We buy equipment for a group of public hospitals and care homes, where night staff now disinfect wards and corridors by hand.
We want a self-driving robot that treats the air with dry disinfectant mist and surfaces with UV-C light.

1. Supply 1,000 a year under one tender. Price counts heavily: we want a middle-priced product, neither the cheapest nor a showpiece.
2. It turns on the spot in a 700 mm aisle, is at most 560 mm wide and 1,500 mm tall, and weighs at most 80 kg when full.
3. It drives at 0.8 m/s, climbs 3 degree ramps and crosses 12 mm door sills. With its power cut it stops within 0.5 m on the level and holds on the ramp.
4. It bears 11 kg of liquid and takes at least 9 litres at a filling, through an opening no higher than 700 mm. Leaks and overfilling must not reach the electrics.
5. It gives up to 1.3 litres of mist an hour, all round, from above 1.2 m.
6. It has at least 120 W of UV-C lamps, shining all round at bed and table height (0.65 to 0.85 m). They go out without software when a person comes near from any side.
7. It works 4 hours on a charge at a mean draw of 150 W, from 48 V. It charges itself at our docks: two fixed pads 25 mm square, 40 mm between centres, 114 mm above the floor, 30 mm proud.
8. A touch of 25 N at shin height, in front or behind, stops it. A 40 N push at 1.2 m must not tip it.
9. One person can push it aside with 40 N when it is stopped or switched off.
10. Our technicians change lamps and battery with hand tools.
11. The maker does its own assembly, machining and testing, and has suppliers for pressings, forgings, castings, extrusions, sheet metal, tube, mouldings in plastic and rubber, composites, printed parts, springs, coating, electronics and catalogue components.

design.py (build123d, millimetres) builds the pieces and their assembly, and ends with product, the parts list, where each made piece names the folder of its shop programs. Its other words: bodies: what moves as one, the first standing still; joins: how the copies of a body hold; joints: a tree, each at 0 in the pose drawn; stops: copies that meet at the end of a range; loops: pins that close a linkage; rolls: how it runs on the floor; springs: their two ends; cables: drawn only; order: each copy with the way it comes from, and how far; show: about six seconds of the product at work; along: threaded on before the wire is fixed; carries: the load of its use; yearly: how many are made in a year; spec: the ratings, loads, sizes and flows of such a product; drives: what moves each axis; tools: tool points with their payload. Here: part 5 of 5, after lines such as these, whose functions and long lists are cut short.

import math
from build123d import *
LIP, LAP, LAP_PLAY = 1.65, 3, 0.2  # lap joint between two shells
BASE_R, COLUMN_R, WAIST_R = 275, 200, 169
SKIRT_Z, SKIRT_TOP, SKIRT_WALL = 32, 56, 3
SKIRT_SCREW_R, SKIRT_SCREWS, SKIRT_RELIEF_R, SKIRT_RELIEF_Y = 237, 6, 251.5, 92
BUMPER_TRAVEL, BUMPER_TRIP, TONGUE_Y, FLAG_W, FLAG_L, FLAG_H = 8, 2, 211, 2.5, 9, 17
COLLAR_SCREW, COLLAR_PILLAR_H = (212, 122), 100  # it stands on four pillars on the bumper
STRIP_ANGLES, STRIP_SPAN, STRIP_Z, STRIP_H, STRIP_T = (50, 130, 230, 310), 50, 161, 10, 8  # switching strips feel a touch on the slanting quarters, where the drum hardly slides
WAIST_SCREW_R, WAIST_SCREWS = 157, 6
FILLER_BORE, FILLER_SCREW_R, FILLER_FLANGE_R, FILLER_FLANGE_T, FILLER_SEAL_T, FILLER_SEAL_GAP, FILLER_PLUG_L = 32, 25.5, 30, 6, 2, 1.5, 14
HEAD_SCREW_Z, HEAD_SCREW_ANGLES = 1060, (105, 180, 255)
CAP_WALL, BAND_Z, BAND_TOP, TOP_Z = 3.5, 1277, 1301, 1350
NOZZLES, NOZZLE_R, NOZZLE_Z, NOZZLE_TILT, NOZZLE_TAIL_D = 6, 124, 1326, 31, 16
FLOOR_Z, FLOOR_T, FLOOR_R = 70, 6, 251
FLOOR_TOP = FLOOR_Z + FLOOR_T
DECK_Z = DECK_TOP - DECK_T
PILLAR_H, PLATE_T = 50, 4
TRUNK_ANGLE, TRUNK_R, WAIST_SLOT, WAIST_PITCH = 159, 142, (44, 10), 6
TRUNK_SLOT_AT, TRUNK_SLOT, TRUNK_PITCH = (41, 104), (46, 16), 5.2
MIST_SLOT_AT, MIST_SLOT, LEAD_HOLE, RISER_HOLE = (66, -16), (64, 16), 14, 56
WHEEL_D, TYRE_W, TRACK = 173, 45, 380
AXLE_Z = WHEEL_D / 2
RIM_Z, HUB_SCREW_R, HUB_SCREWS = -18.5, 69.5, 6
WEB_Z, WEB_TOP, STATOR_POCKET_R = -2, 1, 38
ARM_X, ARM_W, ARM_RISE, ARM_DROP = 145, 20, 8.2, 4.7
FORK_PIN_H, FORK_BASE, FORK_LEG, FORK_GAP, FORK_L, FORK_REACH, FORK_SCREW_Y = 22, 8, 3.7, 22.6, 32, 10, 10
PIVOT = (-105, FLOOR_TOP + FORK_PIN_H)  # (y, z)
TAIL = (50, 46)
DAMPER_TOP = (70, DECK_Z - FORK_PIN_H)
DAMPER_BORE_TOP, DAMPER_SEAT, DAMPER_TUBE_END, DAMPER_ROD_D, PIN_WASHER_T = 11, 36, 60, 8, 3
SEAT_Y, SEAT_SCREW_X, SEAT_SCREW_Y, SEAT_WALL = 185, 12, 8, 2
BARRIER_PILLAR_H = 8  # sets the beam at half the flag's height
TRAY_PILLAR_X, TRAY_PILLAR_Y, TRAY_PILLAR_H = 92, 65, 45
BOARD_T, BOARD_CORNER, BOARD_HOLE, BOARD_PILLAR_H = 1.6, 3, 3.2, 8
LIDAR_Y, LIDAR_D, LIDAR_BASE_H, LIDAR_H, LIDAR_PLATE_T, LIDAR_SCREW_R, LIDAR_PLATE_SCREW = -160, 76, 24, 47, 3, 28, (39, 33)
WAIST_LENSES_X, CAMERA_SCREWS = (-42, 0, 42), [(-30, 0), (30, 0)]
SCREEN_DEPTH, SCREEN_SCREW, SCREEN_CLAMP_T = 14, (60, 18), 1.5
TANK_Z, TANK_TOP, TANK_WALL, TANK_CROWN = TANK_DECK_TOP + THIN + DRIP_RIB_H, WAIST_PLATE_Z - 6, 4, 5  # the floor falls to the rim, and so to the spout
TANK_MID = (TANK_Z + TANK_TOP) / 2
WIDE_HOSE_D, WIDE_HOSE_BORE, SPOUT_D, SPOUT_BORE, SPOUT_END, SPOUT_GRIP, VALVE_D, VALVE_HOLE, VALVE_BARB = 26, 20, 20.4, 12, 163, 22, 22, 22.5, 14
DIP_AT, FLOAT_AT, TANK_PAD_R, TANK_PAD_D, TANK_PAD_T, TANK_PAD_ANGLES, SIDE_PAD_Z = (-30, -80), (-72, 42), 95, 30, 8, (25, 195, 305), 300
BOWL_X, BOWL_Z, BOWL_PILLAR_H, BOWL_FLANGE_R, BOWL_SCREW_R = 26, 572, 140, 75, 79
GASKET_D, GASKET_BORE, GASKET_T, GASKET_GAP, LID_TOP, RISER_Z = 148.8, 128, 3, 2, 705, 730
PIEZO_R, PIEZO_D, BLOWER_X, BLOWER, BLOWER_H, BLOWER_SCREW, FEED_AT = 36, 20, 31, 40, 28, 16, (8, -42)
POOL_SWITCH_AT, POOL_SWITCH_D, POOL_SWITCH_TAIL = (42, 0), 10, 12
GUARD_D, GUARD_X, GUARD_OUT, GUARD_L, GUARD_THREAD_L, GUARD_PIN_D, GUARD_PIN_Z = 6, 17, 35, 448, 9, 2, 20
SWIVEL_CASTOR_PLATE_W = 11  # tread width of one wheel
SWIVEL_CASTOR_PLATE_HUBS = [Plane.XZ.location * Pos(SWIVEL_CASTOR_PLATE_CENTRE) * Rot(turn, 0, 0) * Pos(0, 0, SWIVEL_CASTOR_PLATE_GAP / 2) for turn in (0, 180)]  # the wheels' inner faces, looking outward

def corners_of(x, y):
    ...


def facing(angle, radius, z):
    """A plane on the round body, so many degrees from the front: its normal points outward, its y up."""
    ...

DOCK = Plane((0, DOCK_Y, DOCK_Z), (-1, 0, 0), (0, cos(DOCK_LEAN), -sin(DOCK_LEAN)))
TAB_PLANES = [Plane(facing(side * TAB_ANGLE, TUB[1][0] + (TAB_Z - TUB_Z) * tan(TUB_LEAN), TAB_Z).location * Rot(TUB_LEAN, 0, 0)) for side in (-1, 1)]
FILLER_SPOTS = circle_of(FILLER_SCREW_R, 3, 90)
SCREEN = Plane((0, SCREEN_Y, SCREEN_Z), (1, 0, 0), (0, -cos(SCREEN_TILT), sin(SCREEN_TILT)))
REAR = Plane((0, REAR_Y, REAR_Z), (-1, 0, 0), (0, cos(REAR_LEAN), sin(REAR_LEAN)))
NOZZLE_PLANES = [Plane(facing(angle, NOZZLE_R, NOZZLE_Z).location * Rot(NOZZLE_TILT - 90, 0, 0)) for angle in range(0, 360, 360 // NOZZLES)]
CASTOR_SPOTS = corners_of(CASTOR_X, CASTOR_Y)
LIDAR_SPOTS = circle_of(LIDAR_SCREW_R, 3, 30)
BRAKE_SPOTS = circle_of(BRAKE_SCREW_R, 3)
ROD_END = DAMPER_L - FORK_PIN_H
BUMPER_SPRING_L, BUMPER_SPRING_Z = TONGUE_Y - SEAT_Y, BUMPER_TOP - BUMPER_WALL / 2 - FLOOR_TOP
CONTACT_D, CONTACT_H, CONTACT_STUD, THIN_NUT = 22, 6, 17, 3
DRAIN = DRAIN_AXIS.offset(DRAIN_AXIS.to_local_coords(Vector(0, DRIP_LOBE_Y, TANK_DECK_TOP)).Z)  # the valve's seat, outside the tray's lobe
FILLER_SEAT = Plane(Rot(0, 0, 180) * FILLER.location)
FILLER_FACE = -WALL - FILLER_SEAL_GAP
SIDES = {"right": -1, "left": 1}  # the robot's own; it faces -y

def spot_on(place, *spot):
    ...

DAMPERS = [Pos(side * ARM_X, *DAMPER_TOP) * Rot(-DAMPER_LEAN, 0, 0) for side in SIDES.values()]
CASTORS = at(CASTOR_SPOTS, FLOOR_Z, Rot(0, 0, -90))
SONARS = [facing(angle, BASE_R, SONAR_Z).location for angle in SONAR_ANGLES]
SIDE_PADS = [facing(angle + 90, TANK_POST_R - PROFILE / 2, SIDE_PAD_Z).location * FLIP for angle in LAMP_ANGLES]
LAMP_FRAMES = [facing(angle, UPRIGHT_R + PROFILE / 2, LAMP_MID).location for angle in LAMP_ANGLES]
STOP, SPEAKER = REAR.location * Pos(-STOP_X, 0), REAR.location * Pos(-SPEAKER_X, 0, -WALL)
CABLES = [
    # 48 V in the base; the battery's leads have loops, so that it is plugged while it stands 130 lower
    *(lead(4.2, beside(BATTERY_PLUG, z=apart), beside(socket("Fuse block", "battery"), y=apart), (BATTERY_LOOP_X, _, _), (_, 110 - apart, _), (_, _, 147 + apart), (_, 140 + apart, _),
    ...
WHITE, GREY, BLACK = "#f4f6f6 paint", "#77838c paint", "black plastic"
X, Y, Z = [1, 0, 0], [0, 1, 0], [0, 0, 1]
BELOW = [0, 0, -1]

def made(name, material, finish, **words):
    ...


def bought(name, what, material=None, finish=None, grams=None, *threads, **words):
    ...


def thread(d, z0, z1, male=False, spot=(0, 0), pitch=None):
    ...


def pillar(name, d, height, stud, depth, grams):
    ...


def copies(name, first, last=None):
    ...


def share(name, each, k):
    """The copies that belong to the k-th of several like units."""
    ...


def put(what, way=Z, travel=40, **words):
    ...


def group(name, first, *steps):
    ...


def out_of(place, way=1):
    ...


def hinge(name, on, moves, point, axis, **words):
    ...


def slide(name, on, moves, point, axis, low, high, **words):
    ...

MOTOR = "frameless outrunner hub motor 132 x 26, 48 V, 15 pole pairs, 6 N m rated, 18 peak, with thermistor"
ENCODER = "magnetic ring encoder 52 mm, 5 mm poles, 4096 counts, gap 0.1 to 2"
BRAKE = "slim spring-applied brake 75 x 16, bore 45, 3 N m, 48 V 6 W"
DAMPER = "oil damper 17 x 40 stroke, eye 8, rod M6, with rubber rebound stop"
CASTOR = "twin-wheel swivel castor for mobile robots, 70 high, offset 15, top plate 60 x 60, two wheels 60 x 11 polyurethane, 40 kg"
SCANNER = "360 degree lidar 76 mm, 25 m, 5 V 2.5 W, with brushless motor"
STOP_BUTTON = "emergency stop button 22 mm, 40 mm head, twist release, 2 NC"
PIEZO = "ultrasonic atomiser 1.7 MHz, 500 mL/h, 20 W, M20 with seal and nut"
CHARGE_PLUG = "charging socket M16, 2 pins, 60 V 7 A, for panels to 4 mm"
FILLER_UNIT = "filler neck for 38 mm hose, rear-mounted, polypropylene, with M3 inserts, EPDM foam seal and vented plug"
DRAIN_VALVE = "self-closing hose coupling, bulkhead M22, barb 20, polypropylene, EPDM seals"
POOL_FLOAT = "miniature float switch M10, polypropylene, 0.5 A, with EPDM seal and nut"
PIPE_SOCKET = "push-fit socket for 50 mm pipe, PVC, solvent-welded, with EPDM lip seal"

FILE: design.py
PIECES = {name: words for piece in (
    made("Floor plate", "mild steel S235", "black paint"), made("Deck", "mild steel S235", "black paint"), made("Tank deck", "mild steel S235", "black paint"),
    made("Waist plate", "mild steel S235", "zinc steel"), made("Head plate", "mild steel S235", "zinc steel"),
    *(made(name, "aluminium 6063-T6", "aluminium") for name in ("Base post", "Tank post", "Upright", "Fork")),
    made("Battery box", "steel DC01", "black paint"), made("Board tray", "steel DC01", "zinc steel"), made("Battery pad", "foam", "dark grey"), made("Tank pad", "foam", "dark grey"),
    made("Lidar plate", "aluminium 5052-H32", "aluminium"),
    *(made(name, "aluminium 5052-H32", "aluminium") for name in ("Waist bracket", "Head bracket", "Screen clamp")),
    made("Axle", "steel C45", "blackened steel"), made("Hub", "aluminium A356", "aluminium"), made("Hub cover", "aluminium A356", "aluminium"),
    made("Swing arm", "mild steel S235", "zinc steel"), made("Axle cap", "mild steel S235", "zinc steel"),
    made("Ride spring", "spring steel", "blackened steel"), made("Bumper spring", "stainless steel 304", "stainless steel"),
    made("Bumper guide", "brass C360", "brass"), made("Spring seat", "ABS", BLACK), made("Charge contact", "brass C360", "nickel", threads=[thread(6, -3, -CONTACT_STUD, True)]),
    made("Skirt", "ABS", "#9aa6b0 paint"), made("Marker lens", "PC", "#b0141c plastic"), made("Light disc", "PC", "#1040f0 plastic"), made("Cone", "ABS", "#84bdd2 paint"),
    *(made(name, "ABS", WHITE) for name in ("Bumper", "Front tub", "Rear tub", "Collar", "Shoulder", "Head", "Cap dish", "Cap dome")),
    *(made(name, "ABS", GREY) for name in ("Lower ring", "Upper ring", "Cap band")),
    made("Front panel", "ASA", WHITE), made("Rear panel", "ASA", WHITE), made("Nozzle", "ABS", "#dfe3e6 plastic"),
    made("Waist window", "PC", "#6f6f70 plastic"), made("Eye window", "PC", BLACK), made("Neck", "PC", "#58c4ff plastic"), made("Lamp strap", "PBT-GF30", "#1048e0 plastic"),
    made("Reflector", "aluminium 1050-H14", "aluminium"), made("Lamp guard", "stainless steel 304", "stainless steel", threads=[thread(3, 0, GUARD_THREAD_L)]),
    made("Tank", "HDPE", "#eeeadf plastic"), made("Riser", "PVC", "light grey plastic"), made("Gasket", "foam", "dark grey"), made("Screen gasket", "foam", "dark grey"),  # closed-cell EPDM
    *(made(name, "PP", "#e6e8e4 plastic") for name in ("Drip tray", "Mist bowl", "Mist lid")),
    *(made(name, "FR4", "green") for name in ("Control board", "Mist board", "Neck board")),

    bought("Stator", MOTOR, "electrical steel", "copper", 1650), bought("Magnet ring", MOTOR, "steel", "nickel", 530),
    bought("Encoder head", ENCODER, "pbt", BLACK, 6), bought("Encoder ring", ENCODER, "ferrite", "dark grey", 10),
    bought("Brake body", BRAKE, "steel", "zinc steel", 250, *(thread(3, WEB_TOP, WEB_TOP + 6, spot=spot) for spot in BRAKE_SPOTS)), bought("Brake disc", BRAKE, "steel", "dark grey", 25),
    bought("Wave washer", "wave spring washer 17 x 22 x 0.25, for 17 mm shaft, 30 N", "spring steel", "bright steel", 0.3, flexible=True),
    bought("Bearing inner ring", "BEARING 6003"), bought("Bearing outer ring", "BEARING 6003"),
    bought("Shaft seal", "rotary shaft seal 17 x 30 x 7, type A, nbr", "rubber NBR", "black rubber", 6),
    bought("Tyre", "solid rubber tyre 173 x 45, bore 146", "rubber", "black rubber", 330),
    bought("Bush", "flanged plain bush 8 x 10 x 10, flange 15, plastic", "filled pa6 with solid lubricant", "dark grey plastic", 0.5),
    bought("Shoulder screw", "shoulder screw 8 x 30, M6, ISO 7379, 12.9", "alloy steel 12.9", "blackened steel", 19, thread(6, -2.6, -11, True)),
    bought("Damper body", DAMPER, "aluminium", "aluminium", 45), bought("Damper rod", DAMPER, "steel", "chrome", 22, thread(6, -ROD_END, -ROD_END - FORK_BASE, True)),
    bought("Rubber bump stop", "rubber bump stop 19 x 9 for an 8 mm rod", "rubber", "black rubber", 2),
    bought("Castor plate", CASTOR, "zinc steel", "zinc steel", 84), bought("Castor fork", CASTOR, "zinc steel", "zinc steel", 124), bought("Castor wheel", CASTOR, "rubber", "dark grey", 31),
    bought("Battery", "lithium-ion battery pack 48 V 18 Ah, 30 A, with protection board and thermistor", "lithium cells", "#2858a8 plastic", 4600),
    bought("Converter", "DC-DC converter 48 V to 12 V, 100 W, potted", "aluminium", "aluminium", 380),
    bought("Fuse block", "fused distribution block 58 V: 25 A drives, 5 A logic, 1 A brake release, 10 A charge with blocking diode", "pbt", BLACK, 90),
    bought("Contactor", "DC contactor module, 2 poles, 60 V 40 A, with 22 ohm precharge and mirror contact, coil 12 V 2 W", "pbt", "light grey plastic", 240),
    bought("Servo driver", "two-channel hub motor servo driver 24 to 55 V, 15 A, 30 A peak, CAN, with two brake outputs, a 48 V input that lifts them while it is off, and safe torque off", "aluminium", "dark grey paint", 430),
    bought("Computer", "fanless navigation computer 12 V 20 W, with inertial unit, wireless network and lift-call radio", "aluminium", "black paint", 620),
    bought("Atomiser driver", "three-channel atomiser driver 48 V 60 W, with dry-run input, potted, with sealed plugs", "aluminium", "aluminium", 210),
    bought("Ballast", "electronic ballast 48 V DC for one 36 W lamp", "aluminium", "white paint", 190),
    bought("Light barrier", "fork light barrier, slot 5 x 9, 12 V 0.15 W, NPN, on while clear", "pbt", BLACK, 4),
    bought("Presence sensor", "60 GHz FMCW radar people detector for vehicles, for use behind plastic, 5 m, 120 degrees, 12 V 0.8 W, RS-485 speed input, contact closed while nobody is there", "abs", "white plastic", 18),
    bought("Main switch", "round rocker switch 20 mm, 6 A 60 V DC, for panels to 4 mm", "pa6", BLACK, 6),
    bought("Release switch", "round rocker switch 20 mm, yellow, 6 A 60 V DC, for panels to 4 mm", "pa6", "yellow plastic", 6),
    bought("Charge socket", CHARGE_PLUG, "zinc", "nickel", 12, thread(16, 0, -10, True, pitch=1)), bought("Socket nut", CHARGE_PLUG, "zinc", "nickel", 2, thread(16, 0, 3, pitch=1)),
    bought("Marker lamp", "LED module 12 V 0.5 W, red, self-adhesive", "pc", "red plastic", 10),
    bought("LED ring", "LED ring 224 mm, 12 V 3 W, blue, self-adhesive", "FR4", "white plastic", 28),
    bought("Lidar base", SCANNER, "pc", BLACK, 130, *(thread(3, 0, 7, spot=spot) for spot in LIDAR_SPOTS)), bought("Lidar head", SCANNER, "pc", "#14123a plastic", 60),
    bought("Sonar", "ultrasonic range sensor, two 16 mm transducers, 12 V 0.2 W, RS-485, with an input for a switching strip", "abs", BLACK, 12),
    bought("Switching strip", "switching strip 10 x 8, 240 long, EPDM, trips at 15 N, with end resistor, self-adhesive", "rubber EPDM", "black rubber", 22),
    bought("Waist camera", "stereo depth camera 110 x 26 with projector, 87 x 58 degrees, USB 5 V 3 W", "aluminium", BLACK, 70, *(thread(3, 0, 6, spot=spot) for spot in CAMERA_SCREWS)),
    bought("Head camera", "three-lens depth camera 84 x 20, USB 5 V 2 W", "aluminium", BLACK, 60, *(thread(3, 0, 6, spot=spot) for spot in CAMERA_SCREWS)),
    bought("Screen", "7 inch touch display 1024 x 600 with computer and amplifier, 12 V 8 W", "glass", "#0c1016 plastic", 380,
           *(thread(3, -SCREEN_DEPTH, 6 - SCREEN_DEPTH, spot=spot) for spot in corners_of(*SCREEN_SCREW))),
    bought("Speaker", "loudspeaker 50 x 18, 4 ohm, 3 W", "steel", BLACK, 45),
    bought("Stop button body", STOP_BUTTON, "pa6", BLACK, 14, thread(22, -13, -0.5, True, pitch=1.5)), bought("Stop button head", STOP_BUTTON, "pa6", "red plastic", 14),
    bought("Stop button nut", STOP_BUTTON, "pa6", "grey plastic", 4, thread(22, -8.122, -2.024, pitch=1.5)), bought("Stop button contacts", STOP_BUTTON, "pa6", "grey plastic", 28),
    bought("UV lamp", "UV-C twin-tube lamp 36 W, 2G11, 410 long", "glass", "#b8fbff plastic", 100),
    bought("Lamp holder", "lamp holder 2G11, 2 A 500 V", "pbt", "white plastic", 22), bought("Lamp cradle", "lamp support clip for 2G11 twin tubes, UV-stable", "pbt", "#7fe8ee plastic", 5),
    *(bought(name, f"rubber grommet {size}, EPDM", "rubber EPDM", "black rubber", grams) for name, size, grams in (
        ("Dip grommet", "20 x 15 x 4", 2), ("Riser grommet", "56 x 50 x 2.5", 6), ("Float grommet", "30 x 24 x 4", 3), ("Lead grommet", "14 x 10 x 2.5", 1), ("Deck grommet", "45 x 40 x 6", 5))),
    *(bought(name, f"slit cable entry with strain relief, {count} cables, for a slot {slot[0]} x {slot[1]}, EPDM", "rubber EPDM", "black rubber", grams) for name, slot, count, grams in (
        ("Waist grip", WAIST_SLOT, 6, 4), ("Trunk grip", TRUNK_SLOT, 6, 6), ("Mist grip", MIST_SLOT, 4, 8))),
    bought("Dip tube", "dip tube 8 x 220 with strainer and 6 mm hose barb, polypropylene", "PP", "white plastic", 13),
    bought("Float switch", "float switch with two floats, low and full, 210 mm stem, polypropylene, 0.5 A, with 25 mm bung", "PP", "white plastic", 42),
    bought("Drain valve", DRAIN_VALVE, "PP", "white plastic", 16, thread(VALVE_D, 0, -VALVE_BARB, True, pitch=1.5)),
    bought("Drain valve nut", DRAIN_VALVE, "PP", "white plastic", 1.2, thread(VALVE_D, 0, 5, pitch=1.5)),
    bought("Pool switch", POOL_FLOAT, "PP", "white plastic", 7, thread(POOL_SWITCH_D, 0, -POOL_SWITCH_TAIL, True, pitch=1.5)),
    bought("Pool switch nut", POOL_FLOAT, "PP", "white plastic", 0.4, thread(POOL_SWITCH_D, 0, 4, pitch=1.5)),
    bought("Piezo atomiser", PIEZO, "stainless steel 316", "stainless steel", 40, thread(PIEZO_D, 0, 9, True, pitch=1.5)),
    bought("Piezo nut", PIEZO, "PP", "white plastic", 1, thread(PIEZO_D, 0, 5, pitch=1.5)),
    bought("Blower", "fan 40 x 28, 12 V 3 W, IP68", "pbt", BLACK, 45), bought("Pump", "diaphragm pump 12 V 3 W, 0.5 L/min, EPDM valves", "PP", "white plastic", 90),
    bought("Suction hose", "silicone hose 6 x 9", "silicone", "#dfe8ea rubber", 8), bought("Feed hose", "silicone hose 6 x 9", "silicone", "#dfe8ea rubber", 12),
    bought("Filler hose", "silicone hose elbow 45 degrees, bore 38", "silicone", "#2a56b0 rubber", 85),
    bought("Drain hose", "silicone hose 20 x 26", "silicone", "#2a56b0 rubber", 13), bought("Return hose", "silicone hose 20 x 26", "silicone", "#2a56b0 rubber", 19),
    bought("Leak hose", "silicone hose 10 x 14", "silicone", "#dfe8ea rubber", 17),
    *(bought(name, f"worm-drive hose clip {size}, stainless", "stainless steel 304", "stainless steel", grams) for name, size, grams in (
        ("Small hose clip", "20 to 32", 15), ("Hose clip", "32 to 50", 18), ("Riser clip", "40 to 60", 20))),
    bought("Riser socket", PIPE_SOCKET, "PVC", "light grey plastic", 48), bought("Riser seal", PIPE_SOCKET, "rubber EPDM", "black rubber", 5),
    bought("Riser sleeve", "silicone coupling sleeve for 50 mm pipe, 40 long", "silicone", "#2a56b0 rubber", 26),
    bought("Filler", FILLER_UNIT, "PP", "light grey plastic", 24, thread(FILLER_BORE, FILLER_FACE, -FILLER_PLUG_L - 2, pitch=3),
           *(thread(3, FILLER_FACE, FILLER_FACE - FILLER_FLANGE_T, spot=spot) for spot in FILLER_SPOTS)),
    bought("Filler seal", FILLER_UNIT, "foam", "dark grey", 0.6), bought("Filler cap", FILLER_UNIT, "PP", "#2a56b0 plastic", 12, thread(FILLER_BORE, -2, -FILLER_PLUG_L, True, pitch=3)),

    pillar("Tray pillar", 5, TRAY_PILLAR_H, 8, 10, 19), pillar("Board pillar", 3, BOARD_PILLAR_H, 5, 6, 1.6), pillar("Slot pillar", 6, PILLAR_H, 16, 14, 34),
    pillar("Skirt pillar", 4, FLOOR_Z - SKIRT_Z - SKIRT_WALL, 6, 8, 11), pillar("Bowl pillar", 4, BOWL_PILLAR_H, 6, 10, 46),
    pillar("Collar pillar", 4, COLLAR_PILLAR_H, 6, 10, 33), pillar("Barrier pillar", 3, BARRIER_PILLAR_H, 5, 6, 1.6),
    bought("Contact washer", "large washer M6, 18 x 1.6, ISO 7093, stainless", "stainless steel 304", "stainless steel", 2.8),
    bought("Guide washer", "thick washer M4, 12 x 1.6, DIN 7349, steel", "mild steel", "zinc steel", 1.2),
    bought("Pivot fork washer", "thick washer M5, 15 x 2, DIN 7349, steel", "mild steel", "zinc steel", 2.4),
    bought("Pin washer", "thick washer M6, 17 x 3, DIN 7349, steel", "mild steel", "zinc steel", 4.6),  # sets the nut clear of the shoulder screw's undercut
    bought("Spring pin", "slotted spring pin ISO 8752 2 x 16, heavy duty, 2.82 kN", "spring steel", "oiled spring steel", 0.24, flexible=True),
    bought("Fork dowel", "slotted spring pin ISO 8752 3 x 12, heavy duty, 6.32 kN", "spring steel", "oiled spring steel", 0.4, flexible=True),
    bought("Ring terminal", "crimp ring terminal M6, 1.5-2.5 mm2", "copper, tinned", "tin", 1.2),
    bought("Hammer nut", "hammer nut for profile 20, slot 6, M4, steel", "mild steel", "zinc steel", 1.2, thread(4, 1.3, -3.1)),
    *(bought(name, standard) for standard, names in {
        "ISO4762 M6x20": ("Axle cap screw",), "ISO10642 M6x16": ("Base post screw",), "ISO4762 M5x16": ("Pivot fork screw",), "ISO4762 M3x12": ("Barrier screw",),
        "ISO7380 M6x16": ("Tank post screw", "Tank deck screw", "Upright screw"), "ISO7380 M6x8": ("Castor screw",),
        "ISO7380 M5x12": ("Damper fork screw",), "ISO7380 M5x10": ("Tray screw",), "ISO7380 M5x8": ("Battery box screw",),
        "ISO7380 M4x20": ("Guide screw",), "ISO7380 M4x12": ("Lid screw", "Waist screw"), "ISO7380 M4x10": ("Skirt screw", "Tub screw", "Reflector screw", "Head screw"),
        "ISO7380 M4x8": ("Unit screw", "Lidar plate screw", "Collar screw", "Ballast screw", "Panel screw", "Bracket screw", "Mist unit screw", "Presence sensor screw"),
        "ISO7380 M3x10": ("Filler screw",), "ISO7380 M3x8": ("Hub screw", "Seat screw", "Lidar screw", "Brake screw"), "ISO7380 M3x6": ("Board screw", "Camera screw", "Strap screw", "Screen screw"),
        "ISO10642 M3x8": ("Tab screw",), "TAPPING 2.9x38": ("Blower screw",), "TAPPING 3.5x13": ("Cap screw",),
        "ISO7040 M6": ("Lock nut", "Terminal nut"), "ISO4035 M6": ("Contact nut",), "ISO4032 M4": ("Guide nut",), "INSERT M4x6": ("Lug insert", "Ear insert"), "INSERT M3x4": ("Tab insert",),
        "CLINCH M3": ("Small clinch nut",), "CLINCH M4": ("Large clinch nut",), "STUD M3x8": ("Guard stud",)}.items() for name in names),
) for name, words in piece.items()}

DRUM = {"Bumper": 1, "Ear insert": 4, "Collar pillar": 4, "Collar": 1, "Collar screw": 4, "Sonar": len(SONARS), "Switching strip": len(STRIP_ANGLES), "Front tub": 1, "Rear tub": 1, "Lug insert": 4, "Tub screw": 4, "Tab insert": 2, "Tab screw": 2,
        "Charge contact": 2, "Contact washer": 2, "Contact nut": 2, "Ring terminal": 2, "Terminal nut": 2, "Charge socket": 1, "Socket nut": 1, "Main switch": 1, "Release switch": 1}
BODIES = {"frame": ["Floor plate-1"], "bumper": [copy for name, count in DRUM.items() for copy in copies(name, count)], "lidar head": ["Lidar head-1"], "stop button": ["Stop button head-1"], "filler cap": ["Filler cap-1"]}
JOINTS = [hinge("lidar", "frame", "lidar head", (0, LIDAR_Y, DECK_Z + LIDAR_BASE_H), Z),
          slide("bumper", "frame", "bumper", (0, 0, FLOOR_TOP + BUMPER_SPRING_Z), Y, -BUMPER_TRAVEL, BUMPER_TRAVEL),
          slide("stop button", "frame", "stop button", STOP.position, out_of(STOP, -1), 0, 5, holds_by=["Stop button body-1", "Stop button head-1"]),
          {**hinge("filler cap", "frame", "filler cap", FILLER_SEAT.origin, FILLER_SEAT.z_dir, range=[0, 1080], comes_out=True), "type": "screw", "pitch": 3}]
DRIVES = [{"joint": "lidar", "by": ["Lidar base-1", "Lidar head-1"], "rated": 0.01, "peak": 0.02, "speed": 3600}]
STOPS = [{"joint": "bumper", "at": way * BUMPER_TRAVEL, "between": ["Bumper-1", "Bumper guide-1"]} for way in (-1, 1)]
JOINS, LOOPS, SPRINGS, ROLLING, WHEEL_UNITS = [], [], [], [], []

for k, (name, side) in enumerate(SIDES.items(), 1):
    inner_rings, outer_rings, bushes = share("Bearing inner ring", 2, k), share("Bearing outer ring", 2, k), share("Bush", 4, k)
    forks, bolts, washers, nuts = (share(piece, 3, k) for piece in ("Fork", "Shoulder screw", "Pin washer", "Lock nut"))
    dowels = share("Fork dowel", 2, k)
    outward, inward, down_damper = [side, 0, 0], [-side, 0, 0], out_of(DAMPERS[k - 1], -1)
    BODIES[f"{name} arm"] = [f"{piece}-{k}" for piece in ("Swing arm", "Axle cap", "Axle", "Stator", "Encoder head", "Brake body", "Wave washer")]
    BODIES[f"{name} arm"] += inner_rings + bushes + share("Axle cap screw", 2, k) + share("Brake screw", 3, k)
    BODIES[f"{name} wheel"] = [f"{piece}-{k}" for piece in ("Hub", "Hub cover", "Magnet ring", "Encoder ring", "Brake disc", "Shaft seal", "Tyre")] + outer_rings + share("Hub screw", HUB_SCREWS, k)
    BODIES[f"{name} damper"] = [f"Damper body-{k}"]
    BODIES[f"{name} rod"] = [f"Damper rod-{k}", f"Rubber bump stop-{k}", f"Ride spring-{k}", forks[1], bolts[1], washers[1], nuts[1]]
    JOINTS += [hinge(f"{name} suspension", "frame", f"{name} arm", (side * ARM_X, *PIVOT), X, range=[-ARM_DROP, ARM_RISE]),  # below 0 only where the floor falls away
               hinge(f"{name} wheel", f"{name} arm", f"{name} wheel", (side * TRACK / 2, 0, AXLE_Z), X),
               hinge(f"{name} damper eye", "frame", f"{name} damper", (side * ARM_X, *DAMPER_TOP), X),
               {"name": f"{name} damper", "type": "slide", "on": f"{name} damper", "moves": f"{name} rod", "at": [side * ARM_X, *TAIL], "axis": down_damper}]
    LOOPS.append({"between": [f"{name} rod", f"{name} arm"], "at": [side * ARM_X, *TAIL], "axis": X})
    STOPS += [{"joint": f"{name} suspension", "at": ARM_RISE, "between": [f"Rubber bump stop-{k}", f"Damper body-{k}"]},
              {"joint": f"{name} suspension", "at": -ARM_DROP, "between": [f"Damper rod-{k}", f"Damper body-{k}"]}]
    SPRINGS.append({"copy": f"Ride spring-{k}", "from": [f"{name} rod", spot_on(DAMPERS[k - 1], 0, 0, -ROD_END)], "to": [f"{name} damper", spot_on(DAMPERS[k - 1], 0, 0, -DAMPER_SEAT)]})
    DRIVES.append({"joint": f"{name} wheel", "by": [f"Stator-{k}", f"Magnet ring-{k}"], "rated": 6, "peak": 18, "speed": 530, "brake": True})
    ROLLING.append([f"{name} wheel", f"Tyre-{k}"])
    JOINS += [[f"Stator-{k}", f"Axle-{k}", "press"], [f"Encoder head-{k}", f"Stator-{k}", "glue"], [f"Magnet ring-{k}", f"Hub-{k}", "glue"], [f"Tyre-{k}", f"Hub-{k}", "glue"],
              [f"Encoder ring-{k}", f"Hub cover-{k}", "glue"], [f"Shaft seal-{k}", f"Hub cover-{k}", "press"], [outer_rings[0], f"Hub cover-{k}", "press"], [outer_rings[1], f"Hub-{k}", "press"],
              [f"Rubber bump stop-{k}", f"Damper rod-{k}", "press"], *([bush, f"Swing arm-{k}", "press"] for bush in bushes), *([dowel, forks[0], "press"] for dowel in dowels)]
    WHEEL_UNITS += [
        group(f"{name} stator", f"Axle-{k}", put(f"Stator-{k}", outward), put(f"Encoder head-{k}", inward, 70),
              put([f"Brake body-{k}", f"Brake disc-{k}"], outward), put(share("Brake screw", 3, k), inward, 70), put(f"Wave washer-{k}", inward, 70)),
        group(f"{name} cover", f"Hub cover-{k}", put([inner_rings[0], outer_rings[0]], outward), put(f"Encoder ring-{k}", outward), put(f"Shaft seal-{k}", inward)),
        group(f"{name} motor", f"Hub-{k}", put([inner_rings[1], outer_rings[1]], inward, 50), put(f"Magnet ring-{k}", inward, 50), put(f"@{name} stator", inward, 60),
              put(f"@{name} cover", inward, 70), put(share("Hub screw", HUB_SCREWS, k), inward), put(f"Tyre-{k}", outward, 60)),
        group(f"{name} strut", [f"Damper body-{k}", f"Damper rod-{k}"], put(f"Rubber bump stop-{k}", down_damper), put(f"Ride spring-{k}", down_damper, 80), put(forks[1], down_damper),
              put(forks[2]), put(bolts[2], outward, 50), put(washers[2], inward), put(nuts[2], inward)),
        group(f"{name} pivot fork", forks[0], put(dowels, BELOW)),
        group(f"{name} wheel unit", f"Swing arm-{k}", put(bushes[:2], outward), put(bushes[2:], inward), put(f"@{name} pivot fork", BELOW), put(f"@{name} strut", out_of(DAMPERS[k - 1]), 70),
              put(bolts[:2], outward, 50), put(washers[:2], inward), put(nuts[:2], inward),
              put(f"@{name} motor", path=[[0, 0, 20], [side * 70, 0, 0]]), put(f"Axle cap-{k}", Z, 110), put(share("Axle cap screw", 2, k), Z, 110)),
        put(f"@{name} wheel unit", Z, 190)]

for k, (x, y) in enumerate(CASTOR_SPOTS, 1):
    BODIES[f"castor fork {k}"] = [f"Castor fork-{k}"]
    JOINTS.append(hinge(f"castor swivel {k}", "frame", f"castor fork {k}", (x, y, FLOOR_Z), Z))
    for n, hub in enumerate(SWIVEL_CASTOR_PLATE_HUBS, 2 * k - 1):
        BODIES[f"castor wheel {n}"] = [f"Castor wheel-{n}"]
        JOINTS.append(hinge(f"castor wheel {n}", f"castor fork {k}", f"castor wheel {n}", spot_on(CASTORS[k - 1] * hub, 0, 0, SWIVEL_CASTOR_PLATE_W / 2), X))
        ROLLING.append([f"castor wheel {n}", f"Castor wheel-{n}"])

for k, way in enumerate((-1, 1), 1):
    SPRINGS.append({"copy": f"Bumper spring-{k}", "from": ["frame", [0, way * SEAT_Y, FLOOR_TOP + BUMPER_SPRING_Z]], "to": ["bumper", [0, way * TONGUE_Y, FLOOR_TOP + BUMPER_SPRING_Z]]})

JOINS += [[piece, base, kind] for pieces, base, kind in (
    (copies("Marker lens", 2), "Skirt-1", "glue"), (copies("Marker lamp", 2), "Floor plate-1", "glue"), (copies("Sonar", len(SONARS)) + copies("Switching strip", len(STRIP_ANGLES)), "Collar-1", "glue"), (["LED ring-1"], "Deck-1", "glue"),
    (["Main switch-1", "Release switch-1"], "Rear tub-1", "snap"), (["Battery pad-1"], "Board tray-1", "glue"), (copies("Tank pad", 3), "Waist plate-1", "glue"),
    (["Dip grommet-1", "Float grommet-1"], "Tank-1", "snap"), (copies("Lead grommet", 4) + ["Riser grommet-1", "Trunk grip-1", "Mist grip-1"], "Head plate-1", "snap"),
    (["Deck grommet-1"], "Deck-1", "snap"), (["Waist grip-1"], "Waist plate-1", "snap"),
    (["Waist window-1"], "Cone-1", "glue"), (["Lower ring-1"], "Shoulder-1", "glue"), (["Eye window-1", "Speaker-1", "Screen gasket-1", "Neck-1"], "Head-1", "glue"),
    (["Cap dish-1", "Cap dome-1"], "Cap band-1", "glue"), (copies("Nozzle", NOZZLES), "Cap dome-1", "glue"), (["Riser socket-1"], "Riser-1", "glue"),
    (copies("Hose clip", 2), "Filler hose-1", "clamp"), (copies("Small hose clip", 2), "Drain hose-1", "clamp"), (copies("Small hose clip", 3, 4), "Return hose-1", "clamp"),
    (copies("Riser clip", 2), "Riser sleeve-1", "clamp"), *((share("Spring pin", 4, k), f"Upright-{k}", "press") for k in range(1, 5)),
    *(([f"Tank pad-{k + 3}"], f"Tank post-{k}", "glue") for k in range(1, 5)), *(([f"UV lamp-{k}"], f"Lamp cradle-{k}", "snap") for k in range(1, 5)),
    (["Tank-1", "Filler-1"], "Filler hose-1", "press"), (["Tank-1", "Drain valve-1"], "Drain hose-1", "press"), (["Tank-1", "Mist bowl-1"], "Return hose-1", "press"),
    (["Drip tray-1"], "Leak hose-1", "press"), (["Dip tube-1"], "Dip grommet-1", "press"), (["Float switch-1"], "Float grommet-1", "press"),
    (["Dip tube-1", "Pump-1"], "Suction hose-1", "press"), (["Pump-1", "Mist lid-1"], "Feed hose-1", "press"),
    (["Mist lid-1", "Riser-1"], "Riser sleeve-1", "press"),
    (copies("Lug insert", 2) + copies("Tab insert", 2), "Front tub-1", "press"), (copies("Lug insert", 3, 4), "Rear tub-1", "press"), (copies("Ear insert", 4), "Bumper-1", "press"),
    (copies("Large clinch nut", 4) + copies("Small clinch nut", 9, 12), "Board tray-1", "press"), (copies("Large clinch nut", 5, 21) + copies("Small clinch nut", 13, 16), "Head plate-1", "press"),
    *((share("Small clinch nut", 2, k) + share("Guard stud", 2, k), f"Reflector-{k}", "press") for k in range(1, 5))) for piece in pieces]

UPRIGHTS, LAMP_STEPS = [], []

for k, frame in enumerate(LAMP_FRAMES, 1):
    outward, inward = out_of(frame), out_of(frame, -1)
    spring_pins = share("Spring pin", 4, k)
    UPRIGHTS += [group(f"upright {k}", f"Upright-{k}", put(f"Hammer nut-{2 * k - 1}", BELOW, 290), put(f"Hammer nut-{2 * k}", Z, 130), put(f"Hammer nut-{7 + 2 * k}", BELOW, 130),
                       put(spring_pins[2:], outward), put(f"Hammer nut-{8 + 2 * k}"), put(spring_pins[:2], BELOW), put(f"Ballast-{k}", inward), put(share("Ballast screw", 2, k), inward)),
                 put(f"@upright {k}", path=[[0, 0, PLATE_T + 3], [110 * v for v in outward]])]
    LAMP_STEPS += [group(f"reflector {k}", f"Reflector-{k}", put(share("Small clinch nut", 2, k), inward), put(share("Guard stud", 2, k), BELOW)), put(f"@reflector {k}", outward, 90),
                   put(f"Lamp cradle-{k}", outward, 90), put(f"Reflector screw-{2 * k - 1}", outward, 90),
                   group(f"lamp {k}", f"Lamp holder-{k}", put(f"UV lamp-{k}", BELOW, 20)), put(f"@lamp {k}", outward, 90), put(f"Reflector screw-{2 * k}", outward, 90),
                   put(f"Lamp strap-{k}", outward, 90), put(share("Strap screw", 2, k), outward, 90), put(share("Lamp guard", 2, k), Z, 480)]

# Screws in the running gear, the guides' nuts, the damper rods and the guard rods take medium thread-locker; the axle's bore is sealed round its leads, and the neck on the crown, with silicone.
# The cap screws on the axles are tightened to 4 N m, and screws through plastic to 0.6.
# Service
#   Filling: the full float sounds the speaker; beyond it the liquid spills at the filler, below the pool. Draining: push the hose on the valve; pool and tank run empty.
#   Wheeling it aside: the yellow rocker at the back lifts both brakes, also with the stop button pressed or the main switch off. It then rolls with 20 N, which at
#     its shoulder is half of what lifts a castor. The robot shuts down with a tenth of its charge left, 7 hours for the brakes; the adapter feeds them too.
#   Lamp: unscrew the two guard rods, lift them 8 and swing them out of the window; undo the strap, and draw the lamp 7 down out of its holder.
#   Battery: with the robot on its lifting stand, four screws from below; it comes down 130 in its box, and is unplugged there.
#   Fuses and contactor: the tub's halves slide off after one screw at each side and four from below, which an angled key reaches under the skirt.
#     The rear half stays plugged until it is right off; its four plugs stand in a row on the back of the fuse block.
#   Control board, computer and driver: tub off, four screws with a stubby ratchet, and their tray slides out at the front; the lidar then comes down on its plate.
#   Wheel unit: on the stand, skirt and tub off; draw the pivot pin and the damper's upper pin, and it comes down through its bay, pivot end last.
#   Mist board: three screws free the head. Pump, bowl and ballasts: four more, and the filler's three, free the panels.
ORDER = [
    {"put": ["Floor plate-1"]}, put(copies("Base post", 4), Z, 120), put(copies("Base post screw", 4), BELOW, 90),
    *(put([f"Castor plate-{k}", f"Castor fork-{k}", *share("Castor wheel", 2, k)], BELOW) for k in range(1, 5)),
    put(copies("Castor screw", 16), BELOW, 80), *WHEEL_UNITS, put(copies("Pivot fork washer", 4), BELOW, 80), put(copies("Pivot fork screw", 4), BELOW, 90),
    put(copies("Tray pillar", 4), Z, 130), put(["Converter-1", "Fuse block-1", "Contactor-1"], Z, 120), put(copies("Unit screw", 6), Z, 120),
    put(copies("Barrier pillar", 4), Z, 120), put(copies("Light barrier", 2), Z, 120), put(copies("Barrier screw", 4), Z, 120),
    put(copies("Bumper guide", 4), Z, 120), group("bumper", "Bumper-1", put(copies("Ear insert", 4))), put("@bumper", Z, 140),
    put(copies("Guide washer", 4), BELOW, 80), put(copies("Guide washer", 5, 8), Z, 120), put(copies("Guide screw", 4), BELOW, 100), put(copies("Guide nut", 4), Z, 120), put(copies("Collar pillar", 4), Z, 120),
    *(put(f"Bumper spring-{k}", path=[[0, way * 7, 0], [0, 0, 120]]) for k, way in ((1, 1), (2, -1))), put(copies("Spring seat", 2), Z, 120), put(copies("Seat screw", 4), Z, 120),
    group("board tray", "Board tray-1", put(copies("Large clinch nut", 4) + copies("Small clinch nut", 9, 12), BELOW),
          put(["Servo driver-1", "Computer-1"]), put(copies("Unit screw", 7, 10), Z, 50), put(copies("Board pillar", 4), Z, 50), put("Control board-1"),
          put(copies("Board screw", 4)), put("Battery pad-1", BELOW)),
    put("@board tray", Z, 90), put(copies("Tray screw", 4), Z, 80),
    put(copies("Skirt pillar", SKIRT_SCREWS) + copies("Marker lamp", 2), BELOW, 80),
    group("skirt", "Skirt-1", put(copies("Marker lens", 2))), put("@skirt", BELOW, 70), put(copies("Skirt screw", SKIRT_SCREWS), BELOW, 50),
    group("lidar", "Lidar plate-1", put(["Lidar base-1", "Lidar head-1"]), put(copies("Lidar screw", 3), BELOW)),
    group("deck", "Deck-1", put("@lidar", BELOW, 60), put(copies("Lidar plate screw", 4), BELOW), put(["LED ring-1", "Deck grommet-1"], Z, 60)),
    put("@deck"), put(copies("Slot pillar", 4), Z, 70), put(copies("Damper fork screw", 4), Z, 70),
    group("collar", "Collar-1", *(put(f"Sonar-{k}", out_of(place, -1), 25) for k, place in enumerate(SONARS, 1)),
          *(put(f"Switching strip-{k}", facing(angle, 0, 0).z_dir, 25) for k, angle in enumerate(STRIP_ANGLES, 1))), put("@collar", Z, 100), put(copies("Collar screw", 4), Z, 70), put("Light disc-1", Z, 90),
    group("front tub", "Front tub-1", put(copies("Lug insert", 2), BELOW), *(put(f"Tab insert-{k}", plane.z_dir) for k, plane in enumerate(TAB_PLANES, 1))), put("@front tub", [0, -1, 0], 280),
    put(copies("Tub screw", 2), BELOW, 100),
    group("tank frame", "Tank deck-1", put(copies("Tank post", 4)), put(copies("Tank post screw", 4), BELOW)), put("@tank frame"), put(copies("Tank deck screw", 4), Z, 260),
    group("drip tray", "Drip tray-1", put("Leak hose-1", BELOW)), put("@drip tray", Z, 440),
    *(put(f"Tank pad-{k}", path=[[20 * v for v in out_of(place)], [0, 0, 200]]) for k, place in enumerate(SIDE_PADS, 4)),
    group("tank", "Tank-1", put(["Dip grommet-1", "Float grommet-1"], Z, 50), put(["Dip tube-1", "Float switch-1"], Z, 270), put("Drain hose-1", Y), put(copies("Small hose clip", 2), Y, 50)),
    put("@tank", Z, 250), put("Drain valve nut-1", Z, 260), put("Drain valve-1", DRAIN.z_dir, 80), put(copies("Tank pad", 3), Z, 50),
    group("waist camera", "Waist bracket-1", put("Waist camera-1", [0, -1, 0]), put(copies("Camera screw", 2), Y)),
    group("mist bowl", "Mist bowl-1", put(copies("Piezo atomiser", 3), BELOW, 70), put(copies("Piezo nut", 3) + ["Pool switch-1"], Z, 70), put("Pool switch nut-1", BELOW, 50),
          put("Return hose-1", BELOW), put(copies("Small hose clip", 3, 4), BELOW, 80)),
    group("mist lid", "Mist lid-1", put("Blower-1"), put(copies("Blower screw", 2), Z, 50)),
    group("column frame", "Waist plate-1", put("@waist camera", BELOW), put(copies("Bracket screw", 2), BELOW, 50),
          put(["Pump-1", "Atomiser driver-1", "Waist grip-1"], Z, 60), put(copies("Mist unit screw", 4), Z, 60), put(copies("Bowl pillar", 4), Z, 60), put("@mist bowl", Z, 150), put("Gasket-1"), put("@mist lid"),
          put(copies("Lid screw", 4), Z, 130), put("Feed hose-1", Z, 260), *UPRIGHTS, put(copies("Upright screw", 4), BELOW, 60)),
    put("@column frame", Z, 90), put(copies("Tank post screw", 5, 8), Z, 570), put("Suction hose-1", Z, 550),
    group("cone", "Cone-1", put("Waist window-1", Y, 30)), put("@cone", Z, 800),
    group("shoulder", "Shoulder-1", put("Lower ring-1")), put("@shoulder", Z, 560), put(copies("Waist screw", WAIST_SCREWS), Z, 560),
    group("filler hose", "Filler hose-1", put("Hose clip-1", BELOW), put("Hose clip-2", FILLER_SEAT.z_dir), put("Filler-1", FILLER_SEAT.z_dir), put("Filler seal-1", FILLER_SEAT.z_dir)),
    put("@filler hose", Z, 560), group("riser", "Riser-1", put("Riser sleeve-1", BELOW), put(copies("Riser clip", 2), BELOW, 50)), put("@riser", Z, 330), *LAMP_STEPS,
    group("head camera", "Head bracket-1", put("Head camera-1", [0, -1, 0]), put(copies("Camera screw", 3, 4), Y)),
    group("head plate", "Head plate-1", put(copies("Large clinch nut", 5, 10) + copies("Large clinch nut", 14, 21) + copies("Small clinch nut", 13, 16), BELOW),
          *(put(f"Large clinch nut-{k}", path=[list(facing(angle, 0, 0).z_dir * -10), [0, 0, 30]]) for k, angle in enumerate(HEAD_SCREW_ANGLES, 11)),
          put(copies("Lead grommet", 4) + ["Riser grommet-1", "Trunk grip-1", "Mist grip-1"], Z, 60), put("@head camera", Z, 60),
          put(copies("Presence sensor", 4), Z, 80), put(copies("Presence sensor screw", 8), Z, 80),
          put(copies("Bracket screw", 3, 4), Z, 80), put(copies("Board pillar", 5, 8), Z, 80), put("Mist board-1", Z, 70), put(copies("Board screw", 5, 8), Z, 70)),
    put("@head plate", Z, 190), put(copies("Upright screw", 5, 8), Z, 190), put(["Riser socket-1", "Riser seal-1"]),
    put("Rear panel-1", path=[[0, 0, LAP + 0.2], [0, 220, 0]]), put(copies("Panel screw", 3, 4), Z, 200),
    put(copies("Filler screw", 3), FILLER_SEAT.z_dir, 110), put("Filler cap-1", FILLER_SEAT.z_dir, 110),
    put("Front panel-1", path=[[0, 0, LAP + 0.2], [0, -220, 0]]), put(copies("Panel screw", 2), Z, 200), put("Upper ring-1", Z, 190),
    group("cap", "Cap dome-1", *(put(f"Nozzle-{k}", plane.z_dir) for k, plane in enumerate(NOZZLE_PLANES, 1)), put("Cap band-1", BELOW), put("Cap dish-1", BELOW)),
    group("head", "Head-1", put("Eye window-1", Y, 30), put("Screen gasket-1", SCREEN.z_dir, 70), put("Screen-1", SCREEN.z_dir, 70), put("Screen clamp-1", path=[list(SCREEN.z_dir * -30), [0, 0, -150]]), put(copies("Screen screw", 4), -SCREEN.z_dir, 20),
          put("Speaker-1", -REAR.z_dir, 20), put(["Stop button body-1", "Stop button head-1"], REAR.z_dir, 70), put("Stop button nut-1", -REAR.z_dir, 20), put("Stop button contacts-1", -REAR.z_dir, 20),
          put("Neck board-1"), put("Neck-1"), put("@cap", Z, 100), put(copies("Cap screw", 3), BELOW, 200)),
    put("@head", Z, 180), *(put(f"Head screw-{k}", facing(angle, 0, 0).z_dir, 70) for k, angle in enumerate(HEAD_SCREW_ANGLES, 1)),
    group("battery", "Battery box-1", put("Battery-1", Z, 60)), put("@battery", BELOW, 130), put(copies("Battery box screw", 4), BELOW, 80),
    group("rear tub", "Rear tub-1", put(copies("Lug insert", 3, 4), BELOW), put(copies("Charge contact", 2) + ["Main switch-1", "Release switch-1", "Charge socket-1"], DOCK.z_dir, 60),
          *(put(copies(name, 2), -DOCK.z_dir) for name in ("Contact washer", "Contact nut", "Ring terminal", "Terminal nut")), put("Socket nut-1", -DOCK.z_dir)),
    put("@rear tub", Y, 260), put(copies("Tub screw", 3, 4), BELOW, 100), *(put(f"Tab screw-{k}", plane.z_dir, 30) for k, plane in enumerate(TAB_PLANES, 1))]

product = {
    "name": "UV-C and mist disinfection robot",
    "yearly": 1000,
    "pieces": PIECES,
    "bodies": BODIES,
    "joins": JOINS,
    "joints": JOINTS,
    "loops": LOOPS,
    "stops": STOPS,
    "springs": SPRINGS,
    "drives": DRIVES,
    "rolls": {"along": [0, -1, 0], "wheels": ROLLING},
    "tools": [{"on": "Tank-1", "at": [0, 0, TANK_MID], "payload_kg": 11}],
    "carries": [{"on": ["Tank-1"], "newtons": 110}],
    # Supply rails
    #   48 V: battery, 18 Ah, 30 A at most -> fuse block. Charged at 5 A through the two contacts or the socket, behind a diode.
    #   48 V power, 25 A fuse -> contactor, which precharges first (2.5 A at most) -> servo driver (2 x 9 A peak, 4 mm2) and mist board (5.5 A at most, 1.5 mm2).
    #   48 V release, 1 A fuse -> release switch -> the servo driver's release input, 0.26 A; it passes neither main switch nor contactor.
    #   48 V logic, 5 A fuse -> main switch, which hangs on the fuse block -> converter -> 12 V, 8 A -> control board -> computer, screen, sonars, light barriers, lights, contactor coil.
    #   5 V: the computer's USB sockets feed lidar and cameras; each board has a regulator for its controller.
    #   12 V mist, 1.2 A: step-down on the mist board -> pump, blower, neck board, presence sensors, lamp relay.
    #   Nothing that can be touched is above 55 V, and the charger stays outside, so that there is no earth.
    # Drives and sensors
    #   Hub motors: servo driver, by three phase cores (6 A rated, 18 A peak, 1.5 mm2) and an encoder lead (with the thermistor) through each axle.
    #   Brakes: the driver's two brake outputs, 48 V 0.13 A, by a lead through each axle; springs apply them whenever the driver has no power or no enable,
    #     unless its release input is fed; while that is so, the driver gives no torque.
    #   Lidar and the two cameras: computer, by a USB lead each. Sonars, in two chains with the switching strips on their inputs, the bumper's light barriers and the battery's gauge: control board.
    #   Lamps: one ballast each, whose minus the mist board switches. Their plus passes a relay, whose coil is fed through the contacts of the four presence sensors,
    #     so that a person on any side or a broken lead puts them out. The relay needs no software, but the sensors judge by their own firmware: this cut-out still misses the brief,
    #     and holds up the release. The board reads the rail behind the relay, and so finds it welded.
    #   Presence sensors: the mist board's bus sends them the robot's speed and turn rate. They measure each echo's range, bearing and speed, and pass over those that move
    #     as the room must, so that the lamps burn on while it drives; without that message their contacts open. The cameras find a person who keeps quite still only in front, and by software.
    #   Piezo discs: atomiser driver, switched by the mist board and held off by the pool switch. The tank's low and full floats: mist board.
    #   Stop button: its two closed contacts, in series, carry the contactor's coil current and the driver's enable, so that it brakes the wheels and cuts lamps and mist
    #     while the computers stay on. The control board reads the contactor's mirror contact, and doesn't start if it has stuck.
    # Plugs on the control board, one kind to each pin-out: 12 V JST VH 2, lights XH 2, bus XH 3, sonars XH 4, stop button XA 2, bumpers XA 3, contactor XA 4, driver's enable PH 2.
    "cables": CABLES,
    "order": ORDER,
    "show": [
        {"move": {"roll": 500, "lidar": 720}, "seconds": 2},
        {"move": {"left suspension": ARM_RISE, "right suspension": ARM_RISE, "bumper": BUMPER_TRAVEL, "lidar": 900}, "seconds": 0.5},
        {"move": {"left suspension": 0, "right suspension": 0, "bumper": 0, "lidar": 1080}, "seconds": 0.5},
        {"light": True, "seconds": 1},
        {"move": {**{f"castor swivel {k}": 180 for k in range(1, 5)}, "lidar": 1260}, "seconds": 0.5},
        {"move": {"roll": 0, "lidar": 1980}, "seconds": 2}],
    "spec": {
        "size": [2 * BASE_R, 2 * BASE_R, TOP_Z], "grams": 60000, "volts": 48, "watts": 150, "run_hours": 4,
        "flows": [
            {"of": "air", "bar": 0.002, "in": [BOWL_X + BLOWER_X + 14, 5, LID_TOP - 1], "out": list(NOZZLE_PLANES[0].offset(2).origin), "bore": 6},
            {"of": "water", "bar": 0.05, "in": list(FILLER_SEAT.offset(-20).origin), "out": [0, 0, TANK_MID], "bore": 20},
            {"of": "water", "bar": 0.03, "in": [0, 0, TANK_MID], "out": list(DRAIN.origin), "bore": 10},
            {"of": "water", "bar": 0.2, "in": [*DIP_AT, TANK_Z + 12], "out": [BOWL_X + FEED_AT[0], FEED_AT[1], LID_TOP], "bore": 2.5}]},
}
